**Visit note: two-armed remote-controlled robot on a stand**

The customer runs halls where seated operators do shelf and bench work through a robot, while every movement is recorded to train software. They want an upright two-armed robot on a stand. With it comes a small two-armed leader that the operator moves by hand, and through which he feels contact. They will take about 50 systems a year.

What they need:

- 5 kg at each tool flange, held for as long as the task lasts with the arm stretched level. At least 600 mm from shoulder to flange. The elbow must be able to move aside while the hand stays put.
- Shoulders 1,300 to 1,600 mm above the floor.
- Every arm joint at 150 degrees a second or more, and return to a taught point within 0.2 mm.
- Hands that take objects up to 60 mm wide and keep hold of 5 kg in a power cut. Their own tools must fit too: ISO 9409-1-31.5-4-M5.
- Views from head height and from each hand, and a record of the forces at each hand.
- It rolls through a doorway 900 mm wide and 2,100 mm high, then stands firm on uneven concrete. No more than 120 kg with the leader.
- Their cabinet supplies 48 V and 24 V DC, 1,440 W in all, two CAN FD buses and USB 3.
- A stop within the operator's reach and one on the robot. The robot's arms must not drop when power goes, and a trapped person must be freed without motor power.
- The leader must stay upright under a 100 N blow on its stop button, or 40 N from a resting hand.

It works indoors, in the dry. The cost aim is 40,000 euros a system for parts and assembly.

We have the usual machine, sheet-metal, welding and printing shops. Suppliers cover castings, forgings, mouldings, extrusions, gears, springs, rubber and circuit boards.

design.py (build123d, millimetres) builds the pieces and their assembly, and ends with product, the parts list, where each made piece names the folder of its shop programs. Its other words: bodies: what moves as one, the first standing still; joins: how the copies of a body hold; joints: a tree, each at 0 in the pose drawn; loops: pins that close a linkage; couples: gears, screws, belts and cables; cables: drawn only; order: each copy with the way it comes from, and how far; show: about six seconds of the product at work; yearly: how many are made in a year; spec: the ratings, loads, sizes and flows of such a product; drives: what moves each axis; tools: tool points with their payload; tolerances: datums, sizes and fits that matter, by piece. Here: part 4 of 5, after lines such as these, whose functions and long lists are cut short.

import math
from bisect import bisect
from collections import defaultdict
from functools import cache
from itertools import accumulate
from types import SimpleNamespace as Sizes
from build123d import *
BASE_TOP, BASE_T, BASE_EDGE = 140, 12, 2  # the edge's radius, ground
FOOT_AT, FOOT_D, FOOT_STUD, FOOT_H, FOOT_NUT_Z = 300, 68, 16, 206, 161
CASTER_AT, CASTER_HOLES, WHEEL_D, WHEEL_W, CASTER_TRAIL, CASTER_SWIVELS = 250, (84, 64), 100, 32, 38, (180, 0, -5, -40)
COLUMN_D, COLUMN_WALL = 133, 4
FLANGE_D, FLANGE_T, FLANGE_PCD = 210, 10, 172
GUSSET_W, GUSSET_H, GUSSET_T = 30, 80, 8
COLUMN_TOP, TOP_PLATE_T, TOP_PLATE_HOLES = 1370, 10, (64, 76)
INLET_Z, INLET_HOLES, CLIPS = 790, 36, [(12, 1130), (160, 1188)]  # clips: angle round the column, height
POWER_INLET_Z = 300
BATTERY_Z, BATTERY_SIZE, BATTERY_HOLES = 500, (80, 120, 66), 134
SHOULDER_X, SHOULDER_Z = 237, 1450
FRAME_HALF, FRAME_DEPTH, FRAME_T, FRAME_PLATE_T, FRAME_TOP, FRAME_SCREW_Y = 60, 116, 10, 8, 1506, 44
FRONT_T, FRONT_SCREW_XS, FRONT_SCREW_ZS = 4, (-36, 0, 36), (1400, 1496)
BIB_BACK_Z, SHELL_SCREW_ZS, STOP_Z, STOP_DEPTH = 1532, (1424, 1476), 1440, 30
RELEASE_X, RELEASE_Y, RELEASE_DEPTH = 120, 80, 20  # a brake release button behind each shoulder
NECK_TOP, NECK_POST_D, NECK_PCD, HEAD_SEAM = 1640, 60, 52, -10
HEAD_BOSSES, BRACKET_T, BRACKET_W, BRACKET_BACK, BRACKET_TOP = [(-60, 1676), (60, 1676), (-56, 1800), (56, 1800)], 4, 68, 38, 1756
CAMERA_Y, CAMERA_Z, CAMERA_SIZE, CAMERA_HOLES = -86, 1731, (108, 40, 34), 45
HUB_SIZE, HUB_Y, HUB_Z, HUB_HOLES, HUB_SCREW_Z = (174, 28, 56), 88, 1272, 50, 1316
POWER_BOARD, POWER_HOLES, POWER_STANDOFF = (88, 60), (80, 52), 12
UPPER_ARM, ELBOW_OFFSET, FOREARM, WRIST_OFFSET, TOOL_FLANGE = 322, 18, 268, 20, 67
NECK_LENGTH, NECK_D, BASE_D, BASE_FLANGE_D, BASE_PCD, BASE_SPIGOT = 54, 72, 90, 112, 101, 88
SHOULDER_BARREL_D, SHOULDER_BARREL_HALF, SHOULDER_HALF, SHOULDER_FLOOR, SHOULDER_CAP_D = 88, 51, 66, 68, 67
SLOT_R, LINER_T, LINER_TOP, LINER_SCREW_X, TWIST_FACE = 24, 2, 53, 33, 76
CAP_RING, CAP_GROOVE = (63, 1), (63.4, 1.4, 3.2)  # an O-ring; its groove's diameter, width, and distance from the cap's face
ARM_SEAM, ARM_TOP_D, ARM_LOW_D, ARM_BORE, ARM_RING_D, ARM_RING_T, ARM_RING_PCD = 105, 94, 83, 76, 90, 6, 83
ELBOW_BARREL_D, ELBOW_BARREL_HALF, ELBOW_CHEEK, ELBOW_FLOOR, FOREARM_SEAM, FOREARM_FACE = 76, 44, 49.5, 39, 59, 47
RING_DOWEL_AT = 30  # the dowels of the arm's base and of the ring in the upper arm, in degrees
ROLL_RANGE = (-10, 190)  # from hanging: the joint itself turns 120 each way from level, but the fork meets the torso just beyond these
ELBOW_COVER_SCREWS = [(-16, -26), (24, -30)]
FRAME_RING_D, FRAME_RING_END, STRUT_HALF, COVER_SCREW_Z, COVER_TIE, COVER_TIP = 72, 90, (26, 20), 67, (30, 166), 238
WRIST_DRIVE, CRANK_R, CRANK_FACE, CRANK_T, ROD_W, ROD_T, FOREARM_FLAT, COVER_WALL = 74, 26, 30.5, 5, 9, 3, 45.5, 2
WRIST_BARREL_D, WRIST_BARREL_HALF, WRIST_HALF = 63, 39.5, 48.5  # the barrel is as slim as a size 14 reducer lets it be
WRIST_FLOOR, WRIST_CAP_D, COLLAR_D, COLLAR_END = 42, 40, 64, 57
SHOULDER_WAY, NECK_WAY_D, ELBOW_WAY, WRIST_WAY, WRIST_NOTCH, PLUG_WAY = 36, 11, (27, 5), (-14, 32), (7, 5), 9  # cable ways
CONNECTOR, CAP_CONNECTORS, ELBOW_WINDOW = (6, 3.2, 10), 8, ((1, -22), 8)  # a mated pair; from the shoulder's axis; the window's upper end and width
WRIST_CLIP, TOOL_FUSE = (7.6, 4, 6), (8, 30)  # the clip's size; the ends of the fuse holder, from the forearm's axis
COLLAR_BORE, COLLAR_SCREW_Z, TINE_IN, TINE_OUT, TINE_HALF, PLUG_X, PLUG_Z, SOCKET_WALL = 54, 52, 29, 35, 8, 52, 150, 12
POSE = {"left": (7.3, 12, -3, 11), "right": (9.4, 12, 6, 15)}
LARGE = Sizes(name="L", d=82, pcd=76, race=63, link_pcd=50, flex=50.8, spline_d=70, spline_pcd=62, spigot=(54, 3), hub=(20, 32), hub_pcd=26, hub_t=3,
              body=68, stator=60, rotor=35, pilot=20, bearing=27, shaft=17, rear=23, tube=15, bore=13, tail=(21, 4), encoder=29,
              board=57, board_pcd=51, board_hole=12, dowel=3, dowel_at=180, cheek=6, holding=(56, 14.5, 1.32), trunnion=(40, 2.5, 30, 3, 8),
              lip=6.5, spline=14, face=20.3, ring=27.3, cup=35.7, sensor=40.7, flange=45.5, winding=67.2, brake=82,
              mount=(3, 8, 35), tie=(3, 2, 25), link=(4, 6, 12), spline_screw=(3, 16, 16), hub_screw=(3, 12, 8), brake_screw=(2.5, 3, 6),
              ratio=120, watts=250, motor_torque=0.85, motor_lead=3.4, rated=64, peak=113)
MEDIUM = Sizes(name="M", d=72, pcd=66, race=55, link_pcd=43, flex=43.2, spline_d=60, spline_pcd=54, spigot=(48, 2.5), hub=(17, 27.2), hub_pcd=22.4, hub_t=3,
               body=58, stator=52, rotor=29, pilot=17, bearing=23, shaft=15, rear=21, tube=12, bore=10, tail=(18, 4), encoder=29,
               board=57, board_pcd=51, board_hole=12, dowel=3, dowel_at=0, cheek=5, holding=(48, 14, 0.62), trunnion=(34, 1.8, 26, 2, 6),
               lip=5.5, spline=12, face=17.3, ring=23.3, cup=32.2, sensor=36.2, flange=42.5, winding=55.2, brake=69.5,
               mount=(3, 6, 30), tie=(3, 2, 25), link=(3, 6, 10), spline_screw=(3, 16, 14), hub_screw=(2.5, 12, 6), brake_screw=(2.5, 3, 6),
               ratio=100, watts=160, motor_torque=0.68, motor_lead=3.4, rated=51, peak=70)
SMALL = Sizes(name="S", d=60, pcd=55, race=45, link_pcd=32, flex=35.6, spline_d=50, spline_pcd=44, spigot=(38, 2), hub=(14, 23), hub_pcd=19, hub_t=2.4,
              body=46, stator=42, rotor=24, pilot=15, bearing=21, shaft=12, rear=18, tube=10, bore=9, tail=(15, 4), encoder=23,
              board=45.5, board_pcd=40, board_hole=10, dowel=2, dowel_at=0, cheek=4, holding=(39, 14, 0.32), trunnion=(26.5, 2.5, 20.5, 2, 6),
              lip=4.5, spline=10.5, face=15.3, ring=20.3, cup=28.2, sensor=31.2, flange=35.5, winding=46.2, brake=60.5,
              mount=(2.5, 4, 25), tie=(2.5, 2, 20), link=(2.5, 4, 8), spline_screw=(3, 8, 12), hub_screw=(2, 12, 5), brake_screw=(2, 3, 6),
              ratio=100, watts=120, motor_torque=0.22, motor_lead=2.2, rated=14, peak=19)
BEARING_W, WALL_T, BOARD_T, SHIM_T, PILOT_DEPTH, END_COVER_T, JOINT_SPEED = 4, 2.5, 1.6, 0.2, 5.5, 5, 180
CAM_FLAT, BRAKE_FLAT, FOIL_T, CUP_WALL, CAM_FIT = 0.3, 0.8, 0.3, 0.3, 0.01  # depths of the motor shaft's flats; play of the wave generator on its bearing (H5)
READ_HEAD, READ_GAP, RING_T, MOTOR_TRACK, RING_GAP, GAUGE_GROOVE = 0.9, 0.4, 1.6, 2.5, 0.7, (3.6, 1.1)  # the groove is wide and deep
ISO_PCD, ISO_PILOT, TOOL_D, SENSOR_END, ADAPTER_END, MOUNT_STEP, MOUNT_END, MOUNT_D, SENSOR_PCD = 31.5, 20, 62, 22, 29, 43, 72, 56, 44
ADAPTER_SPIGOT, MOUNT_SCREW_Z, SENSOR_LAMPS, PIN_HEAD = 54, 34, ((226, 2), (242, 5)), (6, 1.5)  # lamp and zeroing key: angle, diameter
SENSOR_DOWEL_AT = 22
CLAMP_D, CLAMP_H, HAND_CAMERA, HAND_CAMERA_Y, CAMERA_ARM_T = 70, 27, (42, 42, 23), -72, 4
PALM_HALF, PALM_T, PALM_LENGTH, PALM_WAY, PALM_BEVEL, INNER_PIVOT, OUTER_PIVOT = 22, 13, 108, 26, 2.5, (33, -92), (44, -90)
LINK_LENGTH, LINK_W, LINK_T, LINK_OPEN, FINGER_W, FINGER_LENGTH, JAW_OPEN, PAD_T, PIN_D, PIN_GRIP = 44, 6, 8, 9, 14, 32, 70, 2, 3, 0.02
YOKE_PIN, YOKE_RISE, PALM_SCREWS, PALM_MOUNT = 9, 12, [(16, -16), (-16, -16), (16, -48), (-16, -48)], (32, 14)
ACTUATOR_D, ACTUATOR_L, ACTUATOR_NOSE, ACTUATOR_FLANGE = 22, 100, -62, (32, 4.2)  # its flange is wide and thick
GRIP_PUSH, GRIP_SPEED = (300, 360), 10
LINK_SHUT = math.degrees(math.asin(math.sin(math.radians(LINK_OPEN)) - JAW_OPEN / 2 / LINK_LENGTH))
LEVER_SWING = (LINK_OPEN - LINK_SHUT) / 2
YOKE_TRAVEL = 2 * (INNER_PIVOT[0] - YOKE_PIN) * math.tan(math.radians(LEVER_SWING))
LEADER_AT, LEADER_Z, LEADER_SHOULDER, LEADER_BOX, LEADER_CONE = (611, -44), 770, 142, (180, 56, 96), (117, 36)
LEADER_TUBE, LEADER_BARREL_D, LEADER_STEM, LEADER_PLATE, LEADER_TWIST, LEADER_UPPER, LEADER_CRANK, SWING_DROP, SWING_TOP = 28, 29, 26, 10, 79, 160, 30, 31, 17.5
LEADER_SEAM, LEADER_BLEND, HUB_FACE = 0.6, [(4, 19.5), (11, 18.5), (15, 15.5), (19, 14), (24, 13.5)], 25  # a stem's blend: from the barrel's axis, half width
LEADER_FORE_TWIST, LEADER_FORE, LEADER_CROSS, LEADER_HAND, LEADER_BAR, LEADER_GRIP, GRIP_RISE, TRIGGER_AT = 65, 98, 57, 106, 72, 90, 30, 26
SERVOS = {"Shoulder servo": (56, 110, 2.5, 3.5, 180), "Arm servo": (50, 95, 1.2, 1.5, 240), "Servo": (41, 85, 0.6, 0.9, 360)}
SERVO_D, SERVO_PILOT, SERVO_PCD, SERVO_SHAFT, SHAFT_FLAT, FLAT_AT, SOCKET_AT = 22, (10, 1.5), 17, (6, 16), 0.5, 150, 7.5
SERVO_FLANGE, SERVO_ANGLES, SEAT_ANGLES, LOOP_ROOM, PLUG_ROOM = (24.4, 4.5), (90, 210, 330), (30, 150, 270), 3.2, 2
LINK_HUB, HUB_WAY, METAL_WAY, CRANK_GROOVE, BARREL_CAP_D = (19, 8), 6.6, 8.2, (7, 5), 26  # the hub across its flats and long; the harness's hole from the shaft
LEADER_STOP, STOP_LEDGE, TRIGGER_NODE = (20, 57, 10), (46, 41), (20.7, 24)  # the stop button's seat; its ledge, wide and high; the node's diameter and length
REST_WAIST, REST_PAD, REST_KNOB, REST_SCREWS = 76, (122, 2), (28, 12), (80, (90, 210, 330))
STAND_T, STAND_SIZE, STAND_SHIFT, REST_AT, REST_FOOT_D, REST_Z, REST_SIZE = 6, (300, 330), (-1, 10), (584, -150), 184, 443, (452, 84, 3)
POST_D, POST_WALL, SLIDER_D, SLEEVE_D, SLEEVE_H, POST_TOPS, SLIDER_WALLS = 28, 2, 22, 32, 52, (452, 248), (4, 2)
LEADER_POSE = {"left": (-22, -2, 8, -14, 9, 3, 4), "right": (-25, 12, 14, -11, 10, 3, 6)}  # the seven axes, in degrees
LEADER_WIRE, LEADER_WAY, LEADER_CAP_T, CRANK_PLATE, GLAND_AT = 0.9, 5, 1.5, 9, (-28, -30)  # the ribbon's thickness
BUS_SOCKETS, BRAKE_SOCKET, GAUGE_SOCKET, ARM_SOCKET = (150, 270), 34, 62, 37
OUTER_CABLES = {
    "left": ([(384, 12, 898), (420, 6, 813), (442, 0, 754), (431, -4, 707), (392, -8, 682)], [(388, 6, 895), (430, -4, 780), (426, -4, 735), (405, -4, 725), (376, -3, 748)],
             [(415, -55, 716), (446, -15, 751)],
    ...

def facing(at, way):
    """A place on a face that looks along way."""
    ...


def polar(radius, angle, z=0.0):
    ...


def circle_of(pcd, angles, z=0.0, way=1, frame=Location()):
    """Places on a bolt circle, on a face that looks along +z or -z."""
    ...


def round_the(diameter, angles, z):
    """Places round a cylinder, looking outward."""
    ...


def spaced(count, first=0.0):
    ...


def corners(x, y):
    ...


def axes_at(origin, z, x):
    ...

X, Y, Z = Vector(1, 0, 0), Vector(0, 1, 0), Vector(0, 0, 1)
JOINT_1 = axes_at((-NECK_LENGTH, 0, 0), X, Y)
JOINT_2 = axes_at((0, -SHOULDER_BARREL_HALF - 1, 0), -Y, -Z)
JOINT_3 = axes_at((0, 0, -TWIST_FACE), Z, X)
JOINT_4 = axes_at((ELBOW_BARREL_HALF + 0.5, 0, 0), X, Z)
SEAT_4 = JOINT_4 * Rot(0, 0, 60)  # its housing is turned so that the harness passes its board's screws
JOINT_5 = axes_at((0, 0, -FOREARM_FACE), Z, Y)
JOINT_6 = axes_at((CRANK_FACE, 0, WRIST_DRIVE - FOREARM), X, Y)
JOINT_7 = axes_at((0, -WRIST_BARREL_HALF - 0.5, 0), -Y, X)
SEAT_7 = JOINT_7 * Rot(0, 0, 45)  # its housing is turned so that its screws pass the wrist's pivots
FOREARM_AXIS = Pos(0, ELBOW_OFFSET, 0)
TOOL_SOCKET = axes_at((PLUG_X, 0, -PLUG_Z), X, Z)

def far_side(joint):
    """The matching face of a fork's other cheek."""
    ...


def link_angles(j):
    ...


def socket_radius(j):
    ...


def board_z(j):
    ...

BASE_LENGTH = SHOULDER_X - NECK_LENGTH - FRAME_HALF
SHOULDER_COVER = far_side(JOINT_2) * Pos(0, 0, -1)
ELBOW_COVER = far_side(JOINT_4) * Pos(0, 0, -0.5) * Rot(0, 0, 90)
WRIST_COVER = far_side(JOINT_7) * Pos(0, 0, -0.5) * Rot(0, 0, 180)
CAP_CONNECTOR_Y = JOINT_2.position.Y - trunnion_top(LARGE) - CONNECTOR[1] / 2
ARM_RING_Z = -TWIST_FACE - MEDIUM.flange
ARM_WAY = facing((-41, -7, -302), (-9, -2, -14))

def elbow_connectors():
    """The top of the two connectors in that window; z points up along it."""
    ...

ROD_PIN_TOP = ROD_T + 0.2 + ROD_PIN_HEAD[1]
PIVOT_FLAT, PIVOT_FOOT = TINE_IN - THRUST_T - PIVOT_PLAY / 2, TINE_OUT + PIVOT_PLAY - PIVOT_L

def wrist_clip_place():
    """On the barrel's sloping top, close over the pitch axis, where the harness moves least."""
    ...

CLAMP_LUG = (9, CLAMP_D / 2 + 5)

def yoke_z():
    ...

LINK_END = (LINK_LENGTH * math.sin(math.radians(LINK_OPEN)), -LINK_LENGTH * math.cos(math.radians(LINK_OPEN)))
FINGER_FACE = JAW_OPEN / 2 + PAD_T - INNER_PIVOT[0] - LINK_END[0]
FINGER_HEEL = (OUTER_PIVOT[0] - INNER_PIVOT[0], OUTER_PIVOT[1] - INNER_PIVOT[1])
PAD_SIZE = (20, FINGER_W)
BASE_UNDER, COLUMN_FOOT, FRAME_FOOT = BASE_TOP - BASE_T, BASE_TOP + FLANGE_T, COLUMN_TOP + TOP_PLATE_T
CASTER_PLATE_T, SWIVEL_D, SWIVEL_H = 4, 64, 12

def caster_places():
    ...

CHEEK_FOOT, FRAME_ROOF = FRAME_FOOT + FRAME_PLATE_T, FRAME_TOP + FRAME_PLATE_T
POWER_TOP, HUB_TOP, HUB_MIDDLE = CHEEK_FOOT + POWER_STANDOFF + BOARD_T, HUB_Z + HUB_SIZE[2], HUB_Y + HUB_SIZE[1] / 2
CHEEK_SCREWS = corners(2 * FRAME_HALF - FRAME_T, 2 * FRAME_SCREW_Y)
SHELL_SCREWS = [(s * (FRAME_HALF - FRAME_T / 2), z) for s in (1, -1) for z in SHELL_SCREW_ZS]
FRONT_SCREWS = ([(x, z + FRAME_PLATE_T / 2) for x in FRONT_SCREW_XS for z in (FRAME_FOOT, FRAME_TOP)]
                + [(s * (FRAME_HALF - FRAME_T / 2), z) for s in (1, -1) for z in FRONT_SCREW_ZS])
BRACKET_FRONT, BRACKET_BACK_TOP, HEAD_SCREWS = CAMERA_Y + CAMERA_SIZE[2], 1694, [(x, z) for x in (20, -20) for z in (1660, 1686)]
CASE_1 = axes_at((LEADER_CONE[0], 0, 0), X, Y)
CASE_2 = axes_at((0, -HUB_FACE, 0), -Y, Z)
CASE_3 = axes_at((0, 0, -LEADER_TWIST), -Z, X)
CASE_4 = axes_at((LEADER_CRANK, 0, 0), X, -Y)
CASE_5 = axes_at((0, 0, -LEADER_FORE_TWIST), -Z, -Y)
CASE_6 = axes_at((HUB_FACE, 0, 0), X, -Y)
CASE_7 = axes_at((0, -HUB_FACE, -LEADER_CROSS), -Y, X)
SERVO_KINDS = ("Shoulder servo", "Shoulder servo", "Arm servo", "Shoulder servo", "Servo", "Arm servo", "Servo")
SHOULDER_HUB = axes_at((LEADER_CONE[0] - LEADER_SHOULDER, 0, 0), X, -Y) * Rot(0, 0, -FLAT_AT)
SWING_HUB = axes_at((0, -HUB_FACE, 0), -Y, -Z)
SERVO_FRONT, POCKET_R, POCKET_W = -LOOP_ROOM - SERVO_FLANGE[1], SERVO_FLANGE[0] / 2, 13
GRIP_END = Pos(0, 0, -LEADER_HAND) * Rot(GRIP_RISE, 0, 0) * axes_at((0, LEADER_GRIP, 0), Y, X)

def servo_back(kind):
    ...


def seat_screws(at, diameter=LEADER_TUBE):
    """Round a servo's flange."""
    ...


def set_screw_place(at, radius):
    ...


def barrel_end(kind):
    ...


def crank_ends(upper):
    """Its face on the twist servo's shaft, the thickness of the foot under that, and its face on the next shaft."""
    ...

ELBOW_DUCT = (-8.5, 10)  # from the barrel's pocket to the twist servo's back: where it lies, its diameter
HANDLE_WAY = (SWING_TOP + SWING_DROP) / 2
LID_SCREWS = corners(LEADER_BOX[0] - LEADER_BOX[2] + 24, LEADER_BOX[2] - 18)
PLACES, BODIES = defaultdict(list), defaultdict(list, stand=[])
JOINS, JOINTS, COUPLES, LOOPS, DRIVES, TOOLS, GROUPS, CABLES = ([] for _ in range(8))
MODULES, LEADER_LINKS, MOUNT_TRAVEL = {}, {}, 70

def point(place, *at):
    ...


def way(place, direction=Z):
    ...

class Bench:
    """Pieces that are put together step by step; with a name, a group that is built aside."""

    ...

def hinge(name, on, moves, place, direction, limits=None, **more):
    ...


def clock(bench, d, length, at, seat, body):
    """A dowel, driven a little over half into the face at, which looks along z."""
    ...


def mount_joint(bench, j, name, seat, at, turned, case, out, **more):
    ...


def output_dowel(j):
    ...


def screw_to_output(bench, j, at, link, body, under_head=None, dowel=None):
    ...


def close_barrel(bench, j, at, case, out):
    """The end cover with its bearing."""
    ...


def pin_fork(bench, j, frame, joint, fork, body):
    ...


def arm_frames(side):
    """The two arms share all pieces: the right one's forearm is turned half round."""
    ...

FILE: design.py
def build_gripper(side, s, at, hand):
    """at is the top of the case; the lead leaves on the side s."""
    gripper, yoke_body, back, name = Bench(side + " gripper"), side + " yoke", way(at, Y), side + " grip"
    flat = axes_at((0, 0, 0), -Y, X)
    front = gripper.put("Palm front", at, hand)
    linkage = Bench(side + " linkage")
    case, rod = linkage.together([("Gripper actuator", at, hand), ("Actuator rod", at, yoke_body)])
    yoke = linkage.put("Yoke", at * Pos(0, 0, yoke_z()), yoke_body, way(at, -Z), 30)
    JOINTS.append({"name": name, "type": "slide", "on": hand, "moves": yoke_body, "at": point(at, 0, 0, yoke_z()), "axis": way(at), "range": [0, round(YOKE_TRAVEL, 2)]})
    DRIVES.append({"joint": name, "by": [case, rod], "rated": GRIP_PUSH[0], "peak": GRIP_PUSH[1], "speed": GRIP_SPEED, "brake": False})
    pins = []
    for k, half in enumerate((at, at * Rot(0, 0, 180)), 1):
        inner, outer, finger = (f"{side} {part} {k}" for part in ("lever", "link", "finger"))
        root, heel = (half * Pos(x, 0, z) for x, z in (INNER_PIVOT, OUTER_PIVOT))
        tip, aside = root * Pos(LINK_END[0], 0, LINK_END[1]), way(half, X)
        linkage.put("Finger lever", root * flat * Pos(0, 0, -LINK_T / 2), inner, aside, 40)
        linkage.put("Dowel 3x14", half * Pos(YOKE_PIN, 0, yoke_z()) * flat * Pos(0, 0, -FINGER_W / 2), yoke_body, back, 30, press=yoke)
        jaw = linkage.put("Finger", tip * flat, finger, way(at, -Z), 30)
        linkage.put("Finger link", heel * flat * Pos(0, 0, -LINK_T / 2), outer, aside, 30)
        for x, z in ((0, 0), FINGER_HEEL):
            linkage.put("Dowel 3x14", tip * Pos(x, 0, z) * flat * Pos(0, 0, -FINGER_W / 2), finger, back, 30, press=jaw)
        linkage.put("Finger pad", tip * axes_at((FINGER_FACE, 0, PAD_SIZE[0] / 2 + 1 - FINGER_LENGTH), -X, Z), finger, way(half, -X), 10, glue=jaw)
        pins += [Location(place.position, at.orientation) for place in (root, heel)]
        swing = LINK_OPEN - LINK_SHUT
        hinge(inner, hand, inner, root, Y, (-0.5, swing + 0.5))
        hinge(outer, hand, outer, heel, Y, (-0.5, swing + 0.5))
        hinge(finger, inner, finger, tip, -Y, (-0.5, swing + 0.5))
        LOOPS.append({"between": [finger, outer], "at": point(tip, FINGER_HEEL[0], 0, FINGER_HEEL[1]), "axis": back})
        LOOPS.append({"between": [inner, yoke_body], "type": "slot", "at": point(half, YOKE_PIN, 0, yoke_z()), "axis": back, "along": way(half * flat, polar(1, LEVER_SWING))})
    gripper.take(linkage, back, 40)
    gripper.put("Cable boot", at * facing((s * PALM_HALF, 0, -PALM_WAY), s * X), hand, back, 40, clamp=front)
    gripper.put("Palm back", at, hand, back, 40)
    gripper.screws("Screw", 3, 16, [at * facing((x, PALM_T - 4, z), Y) for x, z in PALM_SCREWS], hand)
    for pin in pins:
        gripper.put("Knuckle pin", pin * flat * Pos(0, 0, PALM_T), hand, way(at, -Y), 40, press=front)
    return gripper


def build_tool(bench, side, f, hand):
    at, down = f.tool, way(f.tool, -Z)
    flange = f"Tool flange-{len(PLACES['Tool flange'])}"
    clock(bench, 5, 10, at * Pos(ISO_PCD / 2, 0, 0) * Rot(180, 0, 0), flange, hand)
    sensor = bench.put("Force sensor", at, hand, down)
    bench.screws("Screw", 5, 16, circle_of(ISO_PCD, spaced(4, 45), -8, -1, at), hand, 40)
    clock(bench, 3, 8, at * facing(polar(SENSOR_PCD / 2, SENSOR_DOWEL_AT, -SENSOR_END), -Z), sensor, hand)
    bench.put("Sensor adapter", at, hand, down)
    bench.screws("Screw", 4, 12, circle_of(SENSOR_PCD, spaced(4), 1 - ADAPTER_END, -1, at), hand, 30)
    gripper = build_gripper(side, f.s, at * Pos(0, 0, -MOUNT_END), hand)
    holder, top = Bench(side + " gripper mount"), at * Pos(0, 0, -MOUNT_STEP)
    mount = holder.put("Gripper mount", at, hand)
    holder.put("Camera bracket", top, hand, down, clamp=mount)
    holder.screws("Screw", 4, 18, [top * facing((CLAMP_LUG[0], CLAMP_LUG[1], -CLAMP_H / 2), X)], hand)
    holder.put("Hand camera", top * Pos(0, HAND_CAMERA_Y, -CAMERA_ARM_T), hand, down)
    holder.screws("Screw", 3, 8, [top * Pos(x, HAND_CAMERA_Y, 0) for x in (10, -10)], hand)
    gripper.take(holder, way(at))
    gripper.screws("Screw", 3, 12, [at * Pos(x, y, 5 - MOUNT_END) for x, y in corners(*PALM_MOUNT)], hand, 60)
    bench.take(gripper, down, 60)
    bench.screws("Countersunk screw", 3, 10, [at * p for p in round_the(TOOL_D, spaced(4, 45), -MOUNT_SCREW_Z)], hand)
    # The arm is rated at its flange. At the pads, 228 further out, shoulder and wrist hold 3.5 kg for good with the arm level, and 5 kg within their peak.
    TOOLS.append({"on": flange, "at": point(at), "payload_kg": 5})


def build_arm(bench, side):
    f, (roll, twist, pitch, yaw) = arm_frames(side), POSE[side]
    s, named = f.s, lambda text: f"{side} {text}"
    barrel, fork, upper, elbow, forearm, crank, cross, hand = map(named, ("shoulder barrel", "shoulder fork", "upper arm", "elbow fork", "forearm", "crank", "wrist barrel", "hand"))
    hinge(named("shoulder pitch"), "stand", barrel, f.barrel, -s * X, (-178, 178))
    hinge(named("shoulder roll"), barrel, fork, f.upper, -s * Y, [limit - roll for limit in ROLL_RANGE])
    hinge(named("arm twist"), fork, upper, f.upper * JOINT_3, s * Z, (-178, 178))
    hinge(named("elbow"), upper, elbow, f.elbow, -X, (-60, 145))
    hinge(named("forearm twist"), elbow, forearm, f.forearm * JOINT_5, s * Z, (-178 - twist, 178 - twist))
    hinge(named("wrist pitch"), forearm, cross, f.pivot, s * X, (-60 - pitch, 60 - pitch))
    hinge(named("wrist yaw"), cross, hand, f.cross, Y, (-90 - yaw, 90 - yaw))
    hinge(named("wrist crank"), forearm, crank, f.crank, s * Z, (-60 - pitch, 60 - pitch))

    wrist = Bench(named("wrist"))
    link, flats = wrist.put("Wrist barrel", f.cross, cross), [f.pivot * facing((k * PIVOT_FLAT, 0, 0), k * X) for k in (1, -1)]
    wrist.put("Cable bush S", f.cross * Pos(*WRIST_WAY, SMALL.body / 2), cross, way(f.cross, Y), 30, glue=link)
    wrist.put("Wrist clip", f.cross * wrist_clip_place(), cross, way(f.cross), 30, glue=link)
    for flat in flats:
        wrist.put("Thrust washer", flat, cross, way(flat), 20, glue=link)
    mount_joint(wrist, SMALL, named("wrist yaw"), link, f.cross * SEAT_7, f.wrist * JOINT_7, cross, hand, sign=-1)
    close_barrel(wrist, SMALL, f.cross * WRIST_COVER, cross, hand)
    pin_fork(wrist, SMALL, f.wrist, JOINT_7, wrist.put("Wrist fork", f.wrist, hand, way(f.wrist, -Z)), hand)
    for cheek in (JOINT_7, far_side(JOINT_7)):
        cap = f.wrist * cheek * Pos(0, 0, WRIST_HALF - WRIST_BARREL_HALF)
        wrist.put("Wrist cap", cap, hand, way(cap))
        wrist.screws("Cap screw", 3, 10, [cap], hand)
    wrist.put("Tool flange", f.tool, hand, way(f.wrist, -Z))
    wrist.screws("Countersunk screw", 2.5, 10, [f.wrist * p for p in round_the(COLLAR_D, spaced(4), -COLLAR_SCREW_Z)], hand)

    lower = Bench(named("lower arm"))
    frame = lower.put("Forearm frame", f.forearm, forearm)
    lower.put("Tool fuse", f.forearm * facing((0, 0, -PLUG_Z), X), forearm, way(f.forearm, X), 40, glue=frame)
    mount_joint(lower, SMALL, named("forearm twist"), frame, f.forearm * JOINT_5, f.elbow * FOREARM_AXIS * JOINT_5, forearm, elbow, sign=-s)
    mount_joint(lower, SMALL, named("wrist pitch"), frame, f.forearm * JOINT_6, f.crank, forearm, crank, turns=named("wrist crank"), sign=s)
    screw_to_output(lower, SMALL, f.crank, lower.put("Wrist crank", f.crank, crank, way(f.crank)), crank, 2.4)
    for flat in flats:
        lower.put("Needle bearing", flat * Pos(0, 0, TINE_IN - PIVOT_FLAT), forearm, way(flat), 20, press=frame)
    lower.take(wrist, way(f.forearm, -Z))
    for flat in flats:
        lower.put("Wrist pivot", flat * Pos(0, 0, PIVOT_FOOT - PIVOT_FLAT), cross, way(flat), 30)
    for k, x in enumerate((CRANK_R, -CRANK_R), 1):
        top, rod = f.crank * Pos(x, 0, CRANK_T), named(f"rod {k}")
        low = top * Rot(0, 0, -s * pitch - 90) * Pos(WRIST_DRIVE, 0, 0)
        bar = lower.put("Wrist rod", top * Rot(0, 0, -s * pitch - 90) * Pos(0, 0, 0.1), rod, way(top), 30)
        for eye in (top, low):
            lower.put("Rod bush", eye * Pos(0, 0, 0.1), rod, way(top), 30, press=bar)
        for eye, lever in ((top, crank), (low, cross)):
            lower.put("Rod pin", eye, lever, way(top), 30)
            lower.screws("Countersunk screw", 3, 10, [eye * Pos(0, 0, ROD_PIN_TOP)], lever)
        hinge(rod, crank, rod, top, -s * Z, (-60 - pitch, 60 - pitch))
        LOOPS.append({"between": [rod, cross], "at": point(low), "axis": way(top)})
    elbow_fork = lower.put("Elbow fork", f.elbow, elbow, way(f.elbow))
    screw_to_output(lower, SMALL, f.elbow * FOREARM_AXIS * JOINT_5, elbow_fork, elbow)
    outer = Bench(named("outer cover"))
    outer.put("Forearm cover outer", f.forearm, forearm)
    outer.put("Tool socket", f.forearm * TOOL_SOCKET, forearm, way(f.forearm, X))
    outer.put("Socket nut", f.forearm * TOOL_SOCKET * Pos(0, 0, -SOCKET_WALL), forearm, way(f.forearm, -X), 20)
    lower.take(outer, way(f.forearm, X))
    lower.put("Forearm cover inner", f.forearm, forearm, way(f.forearm, -X))
    lower.screws("Countersunk screw", 3, 8, [f.forearm * p for p in round_the(79.4, spaced(4, 45), -COVER_SCREW_Z)], forearm)
    lower.screws("Tapping screw", 2.2, 9.5, [f.forearm * facing((-3, k * COVER_TIE[0], -COVER_TIE[1]), -X) for k in (1, -1)], forearm, 60)
    lower.screws("Screw", 2, 10, [f.forearm * facing((-TINE_OUT - 5, 0, -COVER_TIP), -X)], forearm)

    arm = Bench(named("arm"))
    tube = arm.put("Upper arm", f.upper, upper)
    clock(arm, MEDIUM.dowel, 8, f.upper * Pos(polar(ARM_RING_PCD / 2, RING_DOWEL_AT, ARM_RING_Z - ARM_RING_T)), tube, upper)
    seat = arm.put("Arm ring", f.upper * Pos(0, 0, ARM_RING_Z), upper, way(f.upper))
    arm.screws("Screw", 3, 12, circle_of(ARM_RING_PCD, spaced(6), ARM_RING_Z, 1, f.upper), upper)
    mount_joint(arm, MEDIUM, named("arm twist"), seat, f.upper * JOINT_3, f.upper * JOINT_3, upper, fork, sign=-s)
    mount_joint(arm, MEDIUM, named("elbow"), tube, f.elbow * SEAT_4, f.elbow * JOINT_4, upper, elbow, sign=-1)
    close_barrel(arm, MEDIUM, f.elbow * ELBOW_COVER, upper, elbow)
    shoulder_fork = arm.put("Shoulder fork", f.upper, fork, way(f.upper))
    screw_to_output(arm, MEDIUM, f.upper * JOINT_3, shoulder_fork, fork)
    arm.put("Shoulder liner", f.upper, fork, way(f.upper))
    arm.screws("Countersunk screw", 2, 6, [f.upper * Pos(x, 0, LINER_T - SHOULDER_FLOOR) for x in (LINER_SCREW_X, -LINER_SCREW_X)], fork)
    arm.take(lower, way(f.upper, -Z))
    pin_fork(arm, MEDIUM, f.elbow, JOINT_4, elbow_fork, elbow)
    for k in (1, -1):  # the harness is plugged here once the fork is on, and stuck down
        arm.put("Harness connector", f.elbow * elbow_connectors() * Pos(0, k * (ELBOW_WINDOW[1] - CONNECTOR[1]) / 2, 0) * Rot(0, 0, 90 + k * 90), elbow, way(f.elbow, X), 20, glue=elbow_fork)
    for k, piece in ((1, "Elbow cover left"), (-1, "Elbow cover right")):
        arm.put(piece, f.elbow, elbow, way(f.elbow, k * X))
        arm.screws("Screw", 2, 5, [f.elbow * facing((k * (ELBOW_CHEEK + 1.2), y, z), k * X) for y, z in ELBOW_COVER_SCREWS], elbow)

    base = f.barrel * JOINT_1
    clock(bench, 4, 12, base * Pos(polar(BASE_PCD / 2, RING_DOWEL_AT, -BASE_LENGTH)), f"Frame cheek-{1 if s > 0 else 2}", "stand")
    socket = bench.put("Arm base", base, "stand", way(base))
    bench.screws("Screw", 5, 16, circle_of(BASE_PCD, spaced(6), 8 - BASE_LENGTH, 1, base), "stand", 130)
    mount_joint(bench, LARGE, named("shoulder pitch"), socket, base, base, "stand", barrel, sign=-s)
    shoulder = Bench(named("shoulder"))
    link = shoulder.put("Shoulder barrel", f.barrel, barrel)
    shoulder.put("Dowel 3x8", base * output_dowel(LARGE), barrel, way(base, -Z), 30, press=link)
    bench.take(shoulder, way(base))
    bench.screws("Screw", LARGE.link[0], LARGE.link[2], circle_of(LARGE.link_pcd, link_angles(LARGE), LARGE.cheek, 1, base), barrel, 120)
    mount_joint(bench, LARGE, named("shoulder roll"), link, f.barrel * JOINT_2, f.upper * JOINT_2, barrel, fork, sign=s)
    close_barrel(bench, LARGE, f.barrel * SHOULDER_COVER, barrel, fork)
    bench.take(arm, way(f.upper, -Z))
    pin_fork(bench, LARGE, f.upper, JOINT_2, shoulder_fork, fork)
    trunnion = f"Trunnion L-{len(PLACES['Trunnion L']) - 1}"
    for k in (-1, 0, 1):  # likewise under the shoulder's cap
        place = f.upper * Pos(k * (CONNECTOR[0] + 0.1), CAP_CONNECTOR_Y, -CAP_CONNECTORS) * Rot(0, 0, 180)
        bench.put("Harness connector", place, fork, way(f.upper, -Y), 20, glue=trunnion)
    for k, cheek in enumerate((JOINT_2, far_side(JOINT_2)), 1):
        lid, cap = Bench(named(f"shoulder cap {k}")), f.upper * cheek * Pos(0, 0, SHOULDER_HALF - SHOULDER_BARREL_HALF - 1)
        disc = lid.put("Shoulder cap", cap, fork)
        lid.put("Cap ring", cap * Pos(0, 0, -CAP_GROOVE[2] - CAP_GROOVE[1] / 2), fork, way(cap, -Z), 20, press=[disc, shoulder_fork])  # held by friction, squeezed 20 %
        bench.take(lid, way(cap))
    build_tool(bench, side, f, hand)


UP, DOWN, FRONT, BACK = [0, 0, 1], [0, 0, -1], [0, -1, 0], [0, 1, 0]

def build_stand(bench):
    trolley = Bench("trolley")
    trolley.put("Base plate", Pos(0, 0, BASE_UNDER), "stand")
    for k, place in enumerate(caster_places(), 1):
        swivel = Pos(place.position) * Rot(0, 0, CASTER_SWIVELS[k - 1])
        axle = swivel * Pos(CASTER_TRAIL, 0, WHEEL_D / 2) * Rot(90, 0, 0)
        trolley.together([("Caster plate", place, "stand"), ("Caster fork", swivel, f"caster {k}"), ("Wheel hub", axle, f"wheel {k}"),
                          ("Wheel tread", axle, f"wheel {k}")], DOWN)
        for x, y in corners(*CASTER_HOLES):
            trolley.put("Screw M8x14", place * facing((x, y, BASE_UNDER - CASTER_PLATE_T), -Z), "stand")
            trolley.steps[-1]["path"] = [[0, 0, -15], way(place, Vector(x, y))]
        hinge(f"caster {k}", "stand", f"caster {k}", swivel * Pos(0, 0, BASE_UNDER - SWIVEL_H), Z)
        hinge(f"wheel {k}", f"caster {k}", f"wheel {k}", axle, Z)
    for x, y in corners(2 * FOOT_AT, 2 * FOOT_AT):
        foot = Bench(f"foot {len(PLACES['Foot pad']) + 1}")
        foot.together([("Levelling foot", Pos(x, y, 0), "stand"), ("Foot pad", Pos(x, y, 0), "stand")])
        foot.put("Nut M16", Pos(x, y, BASE_UNDER - 14.8), "stand", UP)
        trolley.take(foot, DOWN)
        trolley.put("Nut M16", Pos(x, y, FOOT_NUT_Z), "stand", UP)  # a spare, left high on the stud
    bench.take(trolley)
    column = Bench("column")  # MIG fillet welds, a = 3; their beads are not drawn
    flange = column.put("Column flange", Pos(0, 0, BASE_TOP), "stand")
    tube = column.put("Column", Pos(), "stand", UP, weld=flange)
    for a in spaced(4):
        column.put("Gusset", Rot(0, 0, a) * axes_at((COLUMN_D / 2, GUSSET_T / 2, COLUMN_FOOT), -Y, X), "stand", UP, weld=[flange, tube])
    column.put("Column top", Pos(0, 0, COLUMN_TOP), "stand", UP, weld=tube)
    bench.take(column, UP)
    bench.screws("Bolt", 10, 20, circle_of(FLANGE_PCD, spaced(4, 45), COLUMN_FOOT), "stand")
    for piece, z, apart in (("Inlet", INLET_Z, INLET_HOLES), ("Power inlet", POWER_INLET_Z, INLET_HOLES), ("Battery", BATTERY_Z, BATTERY_HOLES)):
        inlet = axes_at((0, COLUMN_D / 2, z), Y, X)
        bench.put(piece, inlet, "stand", BACK)
        bench.screws("Screw", 4, 8, [inlet * Pos(0, k * apart / 2, 4) for k in (1, -1)], "stand")
    for angle, z in CLIPS:
        place = axes_at(polar(COLUMN_D / 2, angle, z), polar(1, angle), polar(1, angle + 90))
        bench.put("Cable clip", place, "stand", way(place), glue=tube)
    frame = Bench("frame")
    frame.put("Frame foot", Pos(0, 0, FRAME_FOOT), "stand")
    frame.together([("Frame cheek", axes_at((s * (FRAME_HALF - FRAME_T), 0, SHOULDER_Z), s * X, s * Y), "stand") for s in (1, -1)], UP)
    frame.screws("Countersunk screw", 5, 16, [facing((x, y, FRAME_FOOT), -Z) for x, y in CHEEK_SCREWS], "stand")
    bench.take(frame, UP)
    bench.screws("Screw", 6, 16, [Pos(x, y, CHEEK_FOOT) for x, y in corners(*TOP_PLATE_HOLES)], "stand", 140)
    bench.together([("Standoff", Pos(x, y, CHEEK_FOOT), "stand") for x, y in corners(*POWER_HOLES)], UP)
    bench.put("Power board", Pos(0, 0, CHEEK_FOOT + POWER_STANDOFF), "stand", UP)
    bench.screws("Screw", 3, 6, [Pos(x, y, POWER_TOP) for x, y in corners(*POWER_HOLES)], "stand", 120)
    neck = Bench("neck")
    neck.put("Frame roof", Pos(0, 0, FRAME_TOP), "stand")
    neck.put("Neck post", Pos(), "stand", UP)
    neck.screws("Screw", 4, 16, circle_of(NECK_PCD, spaced(4, 45), FRAME_TOP, -1), "stand")
    bench.take(neck, UP)
    bench.screws("Countersunk screw", 5, 16, [Pos(x, y, FRAME_ROOF) for x, y in CHEEK_SCREWS], "stand")
    bench.put("Frame front", axes_at((0, -FRAME_DEPTH / 2, SHOULDER_Z), -Y, X), "stand", FRONT)
    bench.screws("Button screw", 4, 10, [facing((x, -FRAME_DEPTH / 2 - FRONT_T, z), -Y) for x, z in FRONT_SCREWS], "stand")


def close_torso(bench):
    edge = FRAME_DEPTH / 2
    bench.put("Torso front", Pos(), "stand", FRONT)
    bench.screws("Screw", 4, 16, [facing((x, -edge - FRONT_T - 5, z), -Y) for x, z in SHELL_SCREWS], "stand", 40)
    back = Bench("torso back")
    back.put("Torso back", Pos(), "stand")
    back.put("Stop button", facing((0, 85, STOP_Z), Y), "stand", BACK)
    back.put("Stop nut", facing((0, 80, STOP_Z), Y), "stand", FRONT)
    for x in (RELEASE_X, -RELEASE_X):
        back.put("Release button", facing((x, RELEASE_Y, STOP_Z), Y), "stand", BACK)
        back.put("Release nut", facing((x, RELEASE_Y - 9, STOP_Z), Y), "stand", FRONT)
    back.put("Camera hub", Pos(0, HUB_Y, HUB_Z), "stand", BACK)
    back.screws("Tapping screw", 2.9, 13, [facing((x, HUB_Y + 4, HUB_SCREW_Z), Y) for x in (HUB_HOLES / 2, -HUB_HOLES / 2)], "stand", 45)
    bench.take(back, BACK)
    bench.screws("Screw", 4, 12, [facing((x, edge + 5, z), Y) for x, z in SHELL_SCREWS], "stand", 45)
    bench.put("Chest cover", Pos(), "stand", UP, 260)
    eye = Bench("camera")
    eye.put("Head bracket", Pos(), "stand")
    eye.put("Head camera", Pos(0, CAMERA_Y, CAMERA_Z), "stand", FRONT)
    eye.screws("Screw", 3, 8, [facing((x, BRACKET_FRONT + BRACKET_T, CAMERA_Z + 10), Y) for x in (CAMERA_HOLES / 2, -CAMERA_HOLES / 2)], "stand")
    bench.take(eye, UP)
    bench.screws("Screw", 4, 16, circle_of(NECK_PCD, spaced(4, 45), NECK_TOP + BRACKET_T), "stand", 110)
    bench.put("Head back", Pos(), "stand", BACK)
    bench.screws("Screw", 4, 10, [facing((x, BRACKET_BACK + 6, z), Y) for x, z in HEAD_SCREWS], "stand", 50)
    bench.put("Face", Pos(), "stand", FRONT)
    bench.screws("Tapping screw", 2.9, 13, [facing((x, HEAD_SEAM + 5, z), Y) for x, z in HEAD_BOSSES], "stand", 110)


LEADER = Pos(*LEADER_AT, LEADER_Z)
LEADER_AXES = ("shoulder pitch", "shoulder roll", "arm twist", "elbow", "forearm twist", "wrist pitch", "wrist yaw")


def leader_frames(side):
    s, q = (1 if side == "left" else -1), LEADER_POSE[side]
    turns = [Pos(s * LEADER_SHOULDER, 0, 0) * Rot(q[0], 0, 0), Rot(0, -s * q[1], 0), Rot(0, 0, s * q[2]), Pos(0, 0, -LEADER_UPPER) * Rot(q[3], 0, 0), Rot(0, 0, s * q[4]),
             Pos(0, 0, -LEADER_FORE) * Rot(q[5], 0, 0), Pos(0, 0, -LEADER_CROSS) * Rot(0, s * q[6], 0)]
    return s, list(accumulate(turns, lambda a, b: a * b, initial=LEADER))


def build_leader_arm(bench, side):
    (s, f), q = leader_frames(side), LEADER_POSE[side]
    about_z, about_y = Rot(0, 0, 90 - s * 90), Rot(0, 90 - s * 90, 0)
    body = ["stand", *(f"leader {side} link {k}" for k in range(1, 8))]
    links = [("Leader shoulder", f[1] * about_y), ("Leader upper", f[2]), ("Leader crank long", f[3] * about_z), ("Leader elbow", f[4] * about_z),
             ("Leader crank short", f[5] * about_z), ("Leader wrist " + side, f[6]), ("Leader handle " + side, f[7])]
    (shoulder, upper, long, elbow, short, wrist, handle), (top_3, _, low_4), (top_5, _, low_6) = (place for _, place in links), crank_ends(True), crank_ends(False)
    # For each axis: the place of the servo's case, and that of the link on its shaft.
    seats = [(LEADER * about_z * CASE_1, shoulder * SHOULDER_HUB), (shoulder * CASE_2, upper * SWING_HUB), (upper * CASE_3, long * top_3), (elbow * CASE_4, long * low_4),
             (elbow * CASE_5, short * top_5), (wrist * about_z * CASE_6, short * low_6), (wrist * CASE_7, handle * SWING_HUB)]
    axes = (-X, -s * Y, s * Z, -X, s * Z, X, s * Y)
    ranges = [(-178 + q[0], 178 + q[0]), (-15 - q[1], 195 - q[1]), (-178 - q[2], 178 - q[2]), (-60 + q[3], 145 + q[3]), (-178 - q[4], 178 - q[4]),
              (-60 - q[5], 60 - q[5]), (-90 - q[6], 90 - q[6])]
    hatches, holder = [], None
    for k, ((piece, place), (case, hub), kind) in enumerate(zip(links, seats, SERVO_KINDS)):
        name, held = f"leader {side} {LEADER_AXES[k]}", k in (3, 5)  # at the elbow and the wrist the servo lies in the outer link
        case_body, shaft_body = (body[k + 1], body[k]) if held else (body[k], body[k + 1])
        cartridge, outer = Bench(name + " servo"), Bench(name + " link")
        pair = cartridge.together([(kind, case, case_body), (kind + " shaft", hub, shaft_body)])
        cartridge.put("Servo flange", case, case_body, way(case), 30)
        cartridge.screws("Countersunk screw", 2.5, 8, circle_of(SERVO_PCD, SERVO_ANGLES, -LOOP_ROOM, 1, case), case_body)
        link, where = outer.put(piece, place, body[k + 1]), outer if held else bench
        where.take(cartridge, way(case), 80)
        where.screws("Countersunk screw", 2.5, 6, seat_screws(case), case_body, 14)
        if k in (0, 6):
            outer.put("Link hub", hub, shaft_body, way(hub, -Z), 20, glue=link)
        if len(outer.steps) > 1:
            bench.take(outer, way(hub, -Z if held else Z), 30)
        else:
            bench.steps.append({"put": [link], "from": way(hub), "travel": 30})
        bench.screws("Set screw", 4, 6, [set_screw_place(hub, SERVO_SHAFT[0] / 2 - SHAFT_FLAT + 6)], shaft_body, 16)
        if k in (1, 3, 5, 6):
            hatches.append(("Barrel cap", case * Pos(0, 0, barrel_end(kind)), case_body, way(case, -Z), link if held else holder))
        if k in (1, 6):
            hatches.append(("Leader cap", place, body[k + 1], way(hub), link))
        if k in (2, 4):
            bench.put(piece.replace("Leader crank", "Crank cover"), place, body[k + 1], way(place, X), 30, glue=link)
        hinge(name, body[k], body[k + 1], f[k + 1], axes[k], ranges[k])
        DRIVES.append({"joint": name, "by": pair, **dict(zip(("rated", "peak", "speed"), SERVOS[kind][2:])), "brake": False})
        holder = link
    for piece, place, carrier, coming, seat in hatches:
        bench.put(piece, place, carrier, coming, 8, glue=seat)  # double-sided tape, which peels off for service
    LEADER_LINKS[side] = body, [place for _, place in links], seats
    trigger = f[7] * Pos(s * TRIGGER_AT, 0, 3.5 - LEADER_HAND)
    bench.put("Trigger", trigger, body[7], way(trigger, -Z), 40, glue=link)
    bench.put("Trigger node", f[7] * GRIP_END, body[7], way(f[7] * GRIP_END), 30, glue=link)


def build_leader(bench):
    stands = [Bench("leader foot"), Bench("rest foot")]
    for k, (foot, (x, y), top) in enumerate((("Leader foot", LEADER_AT, LEADER_Z - LEADER_BOX[2] / 2 + 26), ("Rest foot", REST_AT, REST_Z))):
        stand, floor, kind = stands[k], Pos(x, y, STAND_T * (k + 1)), ("long", "short")[k]
        post = stand.put("Post " + kind, floor, "stand")
        stand.put("Post plug", floor, "stand", DOWN, glue=post)
        stand.put(foot, floor * Pos(0, 0, -STAND_T), "stand", DOWN)
        stand.screws("Countersunk screw", 6, 20, [floor * facing((0, 0, -STAND_T), -Z)], "stand")
        stand.put("Post sleeve", Pos(x, y, POST_TOPS[k]), "stand", UP, glue=post)
        slider = stand.put("Slider " + kind, Pos(x, y, top), "stand", UP)
        stand.screws("Screw", 5, 8, [facing((x, y + SLIDER_D / 2 + 8, POST_TOPS[k] + SLEEVE_H / 4), Y)], "stand")
        if k:
            stand.put("Slider plug", Pos(x, y, top) * Rot(180, 0, 0), "stand", UP, glue=slider)
            bar = stand.put("Rest bar", Pos(x, y, top), "stand", UP)
            stand.put("Rest knob", Pos(x, y, top + REST_SIZE[2]), "stand", UP, 30)
            for s in (1, -1):
                stand.put("Rest pad", Pos(x + s * (REST_SIZE[0] - REST_PAD[0]) / 2, y, top + REST_SIZE[2]), "stand", UP, 20, glue=bar)
    stands[0].take(stands[1], UP, 30)
    stands[0].screws("Countersunk screw", 5, 12, circle_of(*REST_SCREWS, 0, -1, Pos(*REST_AT)), "stand")
    bench.take(stands[0], UP, 500)
    _, depth, height = LEADER_BOX
    housing = bench.put("Leader housing", LEADER, "stand", UP)
    bench.screws("Screw", 4, 8, [LEADER * facing((0, SLIDER_D / 2 + 4, 16 - height / 2), Y)], "stand", 30)
    bench.put("Leader adapter", LEADER * Pos(0, 3.5 - depth / 2, 12), "stand", BACK, glue=housing)
    lid = Bench("leader lid")
    lid.put("Leader lid", LEADER * Pos(0, depth / 2, 0), "stand")
    lid.put("Gland", LEADER * facing((GLAND_AT[0], depth / 2 + 3, GLAND_AT[1]), Y), "stand", BACK, 20)
    lid.put("Gland nut", LEADER * facing((GLAND_AT[0], depth / 2, GLAND_AT[1]), -Y), "stand", FRONT, 20)
    lid.put("Stop button", LEADER * Pos(LEADER_STOP), "stand", UP, 40)
    lid.put("Stop nut", LEADER * Pos(LEADER_STOP) * Pos(0, 0, -3), "stand")
    lid.steps[-1]["path"] = [[0, 0, 2.5 - STOP_DEPTH], [0, -60, 0]]
    bench.take(lid, BACK)
    bench.screws("Tapping screw", 2.9, 9.5, [LEADER * facing((x, depth / 2 + 3, z), Y) for x, z in LID_SCREWS], "stand")
    for side in LEADER_POSE:
        build_leader_arm(bench, side)


LINE = Bench()
build_stand(LINE)
for arm_side in POSE:
    build_arm(LINE, arm_side)
close_torso(LINE)
build_leader(LINE)


# ---------------------------------------------------------------- Cables
RUBBER, RED, YELLOW = "black rubber", "red rubber", "yellow rubber"
PAIR, BUS = ((1.4, RED), (1.4, RUBBER)), (1.6, "blue rubber")  # two PTFE cores of 0.5 mm2; four of 0.08 mm2, twisted, and beyond joint 5 six of 0.05 with the bus's way back
TRUNK, BRANCH = (*PAIR, BUS, *PAIR), (*PAIR, BUS)


def on(body, frame, *spots):
    """Stops of a cable, given in a link's frame."""
    return [(body, (frame * Pos(spot)).position) for spot in spots]


def cable(d, finish, rows):
    CABLES.append({"d": d, "finish": finish, "through": [[body, [round(v, 2) for v in at], [round(v, 4) for v in ahead]] for body, at, ahead in rows]})


def cornered(stops, bend, flat=None):
    """Straight from stop to stop with round corners: rows of body, place, heading, and the way across; flat is the normal of a board that they end on."""
    runs = [b - a for (_, a), (_, b) in zip(stops, stops[1:])]
    rows, side = [], Plane((0, 0, 0), z_dir=runs[0]).x_dir
    for (body, at), before, after in zip(stops[1:], runs, runs[1:]):
        u, v = before.normalized(), after.normalized()
        if u.get_angle(v) < 1:
            rows.append((body, at, u, side))
            continue
        across, reach = u.cross(v).normalized(), bend * math.tan(math.radians(u.get_angle(v) / 2))
        side = across if across.dot(side) >= 0 else -across
        rows += [(body, at - u * reach, u, side), (body, at + v * reach, v, side)]
    if flat:
        across = Vector(flat).cross(runs[-1]).normalized()
        side = across if across.dot(side) >= 0 else -across
    rows = [(*stops[0], runs[0].normalized(), rows[0][3] if rows else side), *rows, (*stops[-1], runs[-1].normalized(), side)]
    return [row for row, after in zip(rows, rows[1:]) if (after[1] - row[1]).dot(row[2]) > 0.3] + rows[-1:]


def laid(stops, *cores, flat=None, fan=0.0):
    """Cores side by side; at the last stop the pairs lie further out by fan, to reach their connectors."""
    rows, edges = cornered(stops, 3.4 * max(d for d, _ in cores), flat), list(accumulate((d for d, _ in cores), initial=0))
    spread = [0.0] * len(rows)
    if fan:
        (body, _, ahead, across), (_, corner), (_, end) = rows[-3], *stops[-2:]
        rows[-3:-1], spread[-2:] = [(body, corner - ahead * (end - corner).length, ahead, across)], [fan]
    for core, edge in zip(cores, edges):
        aside = edge + (core[0] - edges[-1]) / 2
        cable(*core, [(body, at + across * (aside + math.copysign(more, aside) * (core != BUS)), ahead) for (body, at, ahead, across), more in zip(rows, spread)])


def draped(d, stops, first=None, last=None):
    """A black cable that hangs in a smooth curve through the stops."""
    runs = [(b - a).normalized() for (_, a), (_, b) in zip(stops, stops[1:])]
    ways = [Vector(first or runs[0]), *((u + v).normalized() for u, v in zip(runs, runs[1:])), Vector(last or runs[-1])]
    cable(d, RUBBER, [(*stop, ahead) for stop, ahead in zip(stops, ways)])


def wire_joint(j, at, case):
    """The leads of motor and brake lie in the housing's slot, and that of the gauges in its groove; they are plugged before the board is screwed down."""
    under, socket, brake = board_z(j) + 0.4, socket_radius(j) + 3, j.holding[0] / 2
    level, groove, motor, aside = under + 2.8, (j.body - GAUGE_GROOVE[1]) / 2, brake + 0.2 + j.motor_lead / 2, 1.4
    laid(on(case, at, (motor, -aside, -j.winding), (motor, -aside, -j.brake - 1.5), (socket + 1, -aside, board_z(j))), (j.motor_lead, YELLOW))
    laid(on(case, at, (brake + 0.4, 2.4, 5 - j.brake), (brake + 0.4, 2.4, level), polar(socket, BRAKE_SOCKET, under)), (0.8, "white rubber"))
    laid(on(case, at, (j.stator / 2 - 2.5, 0.8, -j.sensor - FOIL_T), (groove, 0.8, -j.sensor - 3.4), (groove, 0.8, level), polar(groove - 1, GAUGE_SOCKET / 2, level),
            polar(socket, GAUGE_SOCKET, under)), (0.8, "grey rubber"))


def wire_arm(side):
    f, named = arm_frames(side), lambda text: f"{side} {text}"
    s = f.s
    barrel, fork, upper, elbow, forearm, cross, hand = map(named, ("shoulder barrel", "shoulder fork", "upper arm", "elbow fork", "forearm", "wrist barrel", "hand"))

    def socket(axis, k, r=0.0):
        """From over a drive board, r out from its middle, into one of its two bus sockets."""
        j, at, case = MODULES[named(axis)]
        rear = board_z(j) - BOARD_T
        return on(case, at, polar(r, BUS_SOCKETS[k], rear - 2.5), polar(socket_radius(j), BUS_SOCKETS[k], rear - 1.2))

    def leaving(axis, k, r=0.0):
        return socket(axis, k, r)[::-1]

    def halfway(axis):
        j, at, case = MODULES[named(axis)]
        return on(case, at, (0, 0, board_z(j) + 12))

    def over(axis, k, r, height):
        j, at, case = MODULES[named(axis)]
        return on(case, at, polar(r, BUS_SOCKETS[k], board_z(j) - height))

    gap_2, gap_6, under_cap, plugs = SHOULDER_BARREL_HALF - 9, -STRUT_HALF[0] - 6.5, CAP_CONNECTOR_Y, f.elbow * elbow_connectors()
    laid(on("stand", Pos(), (s * ARM_SOCKET, 0, POWER_TOP), (s * ARM_SOCKET, 0, SHOULDER_Z)) + over("shoulder pitch", 0, 8, 24) + socket("shoulder pitch", 0, 8), *TRUNK)
    laid(leaving("shoulder pitch", 1) + halfway("shoulder pitch") + on(barrel, f.barrel, (-SHOULDER_WAY - 1.4, 0, 0), (-SHOULDER_WAY - 1.4, gap_2, -0.8))
         + socket("shoulder roll", 0)[1:], *TRUNK)
    laid(leaving("shoulder roll", 1) + halfway("shoulder roll") + on(fork, f.upper, (0, under_cap, 0), (0, under_cap, -CAP_CONNECTORS)), *TRUNK, fan=2.4)
    laid(leaving("arm twist", 0) + halfway("arm twist")
         + on(fork, f.upper, (0, 0, 8 - SHOULDER_FLOOR), (0, -46, -53), (0, -55, -42.5), (0, under_cap + 0.2, -25), (0, under_cap + 0.2, -CAP_CONNECTORS - CONNECTOR[2])), *TRUNK, fan=2.4)
    laid(leaving("arm twist", 1, 8) + over("arm twist", 1, 8, 40) + on(upper, f.upper, (ARM_WAY * Pos(0, 0, -72)).position, (ARM_WAY * Pos(0, 0, -8)).position)
         + socket("elbow", 0)[1:], *TRUNK, flat=way(f.elbow, X))
    cheek, floor = ELBOW_CHEEK + 2.8, -ELBOW_FLOOR - 2.4
    laid(leaving("elbow", 1) + halfway("elbow") + on(elbow, f.elbow, (cheek, 0, 0), (cheek, 1.2, -21)) + on(elbow, plugs, (2.6, 0, 0)), *BRANCH, fan=0.6)
    laid(leaving("forearm twist", 0) + halfway("forearm twist") + on(elbow, f.elbow, (0, ELBOW_OFFSET, floor), (*ELBOW_WAY, floor))
         + on(elbow, plugs, (0.5, 0, -CONNECTOR[2] - 6.8), (0.5, 0, -CONNECTOR[2])), *BRANCH, fan=1)
    laid(leaving("forearm twist", 1, 5) + over("forearm twist", 1, 5, 20)
         + on(forearm, f.forearm, (-6, 0, -PLUG_Z), (gap_6, 0, -PLUG_Z), (-42, -5, -171)) + socket("wrist pitch", 0)[1:], *BRANCH)
    # Over the wrist's pitch axis the harness hangs in a loop from the inner tine to the clip, 14 inward from the arm's middle.
    (x, y), top = WRIST_WAY, wrist_clip_place().position.Z
    laid(leaving("wrist pitch", 1)[:1] + on(forearm, f.forearm, (-41.6, 18, -228), (-28, 16, -233), (x, 0, -233))
         + on(cross, f.cross, (x, 0, top), (x, y + 0.5, top), (x, y + 1, -3)), *((d, RUBBER) for d, _ in BRANCH))
    laid(leaving("forearm twist", 1, 1) + on(forearm, f.forearm, (1, 0, -PLUG_Z), (TOOL_FUSE[0], 0, -PLUG_Z)), *BRANCH)
    laid(on(forearm, f.forearm, (TOOL_FUSE[1], 0, -PLUG_Z), (PLUG_X - SOCKET_WALL - 4, 0, -PLUG_Z)), *BRANCH)

    def hung(spots, *bodies):
        return [(bodies[min(k, len(bodies) - 1)], Vector(spot)) for k, spot in enumerate(spots)]

    plug, down, inward = on(forearm, f.forearm * TOOL_SOCKET, (-30, 0, 19)), way(f.forearm, -Z), way(f.tool, -s * X)
    tool_loop, sensor_loop, camera_loop, camera_run = OUTER_CABLES[side]
    draped(5, plug + hung(tool_loop, forearm, forearm, hand)
           + on(hand, f.tool, *((s * x, 0, -MOUNT_END - PALM_WAY) for x in (PALM_HALF + 24, PALM_HALF + 12, ACTUATOR_D / 2))), down, inward)
    draped(2.5, plug + hung(sensor_loop, forearm, hand) + on(hand, f.tool, (s * TOOL_D / 2, 0, -SENSOR_END / 2)), down, inward)
    draped(4.5, on(hand, f.tool, (HAND_CAMERA[0] / 2 + 22, HAND_CAMERA_Y, -MOUNT_STEP - CAMERA_ARM_T - 8)) + hung(camera_loop, hand)
           + hung(camera_run, forearm, forearm, forearm, upper, upper, fork, "stand") + on("stand", Pos(), (s * 76, HUB_MIDDLE, HUB_TOP)), way(f.tool, X), DOWN)


def wire_leader(side):
    """One ribbon of three cores from each servo to the next, with a flat plug at each end."""
    s, f = leader_frames(side)
    body, place, seats = LEADER_LINKS[side]
    bend, lobe = 3.4 * LEADER_WIRE, (SERVO_D / 2 + POCKET_R) / 2

    def at_servo(k, *spots):
        return on(body[k + (k in (3, 5))], seats[k][0], *spots)

    def on_shaft(k, *spots):
        return on(body[k + (k not in (3, 5))], seats[k][1], *spots)

    def sockets(k):
        return servo_back(SERVO_KINDS[k]) - 1.1

    def ribbon(stops):
        return [row[:3] for row in cornered(stops, bend)]

    def backward(rows):
        return [(carrier, at, -ahead) for carrier, at, ahead in rows[::-1]]

    def spiral(k):
        """From a socket along the case to the mouth, and there one to two turns on edge round the shaft, like a clock spring, to the next link's hole."""
        case, hub = seats[k]
        hole, toward = HUB_WAY if k in (0, 6) else METAL_WAY, (case.inverse() * hub * Pos(X)).position
        first = math.degrees(bend / lobe)
        sweep = (math.degrees(math.atan2(toward.Y, toward.X) - bend / hole) - first) % 360 + 360
        rows, count = ribbon(at_servo(k, (SOCKET_AT, 0, sockets(k)), (lobe, 0, sockets(k)), (lobe, 0, -LOOP_ROOM / 2 - bend))), math.ceil(sweep / 60)
        for n in range(count + 1):
            angle, carrier = first + sweep * n / count, (at_servo if n < count - 2 else on_shaft)(k, (0, 0, 0))[0][0]
            rows.append((carrier, (case * Pos(polar(lobe + (hole - lobe) * n / count, angle, -LOOP_ROOM / 2))).position, Vector(way(case, polar(1, angle + 90)))))
        return rows

    def through(k, depth):
        return on_shaft(k, *((HUB_WAY if k in (0, 6) else METAL_WAY, 0, z) for z in (bend - LOOP_ROOM / 2, depth)))

    def stem(k, z):
        """Along the lobe on the stem's side, to the servo's other socket."""
        return at_servo(k, (0, lobe, z), (0, lobe, sockets(k)), (0, SOCKET_AT, sockets(k)))

    def crank(k):
        twist, _, end = crank_ends(k == 2)
        corner = on(body[k + 1], place[k], (end.position.X + CRANK_PLATE - 2.2, 0, twist.position.Z - 4.3))
        return spiral(k) + ribbon(through(k, CRANK_GROOVE[1] - 0.5) + corner + through(k + 1, CRANK_PLATE - 2.2)[::-1]) + backward(spiral(k + 1))

    def node(y):
        return on(body[7], f[7] * GRIP_END, (0, y, -TRIGGER_NODE[1]))

    groove, inward = LEADER_PLATE - 1, LEADER_CONE[0] + sockets(0)
    for rows in (ribbon(on("stand", LEADER, (s * 24, -17, 18), (s * inward, -17, 18), (s * inward, 0, 18), (s * inward, 0, SOCKET_AT))),
                 spiral(0) + ribbon(through(0, LINK_HUB[1] + 3) + stem(1, -HUB_FACE - 9)),
                 spiral(1) + ribbon(through(1, groove) + at_servo(2, (0, HUB_FACE + groove, sockets(2)), (0, SOCKET_AT, sockets(2)))),
                 crank(2),
                 ribbon(stem(3, ELBOW_DUCT[0] - 3.5 - LEADER_CRANK)[::-1] + at_servo(4, (0, SOCKET_AT + 1.8, sockets(4)), (0, SOCKET_AT, sockets(4)))),
                 crank(4),
                 ribbon(stem(5, -HUB_FACE)[::-1] + stem(6, -HUB_FACE)),
                 spiral(6) + ribbon(through(6, groove) + on(body[7], f[7], (0, -HUB_FACE - groove, -HANDLE_WAY), (0, 0, -HANDLE_WAY), (0, 0, -LEADER_HAND)) + node(0)),
                 ribbon(on(body[7], f[7], (s * (TRIGGER_AT - 6), 0, -LEADER_HAND - 5), (0, 0, -LEADER_HAND - 5)) + node(4.5))):
        cable(LEADER_WIRE, RUBBER, rows)
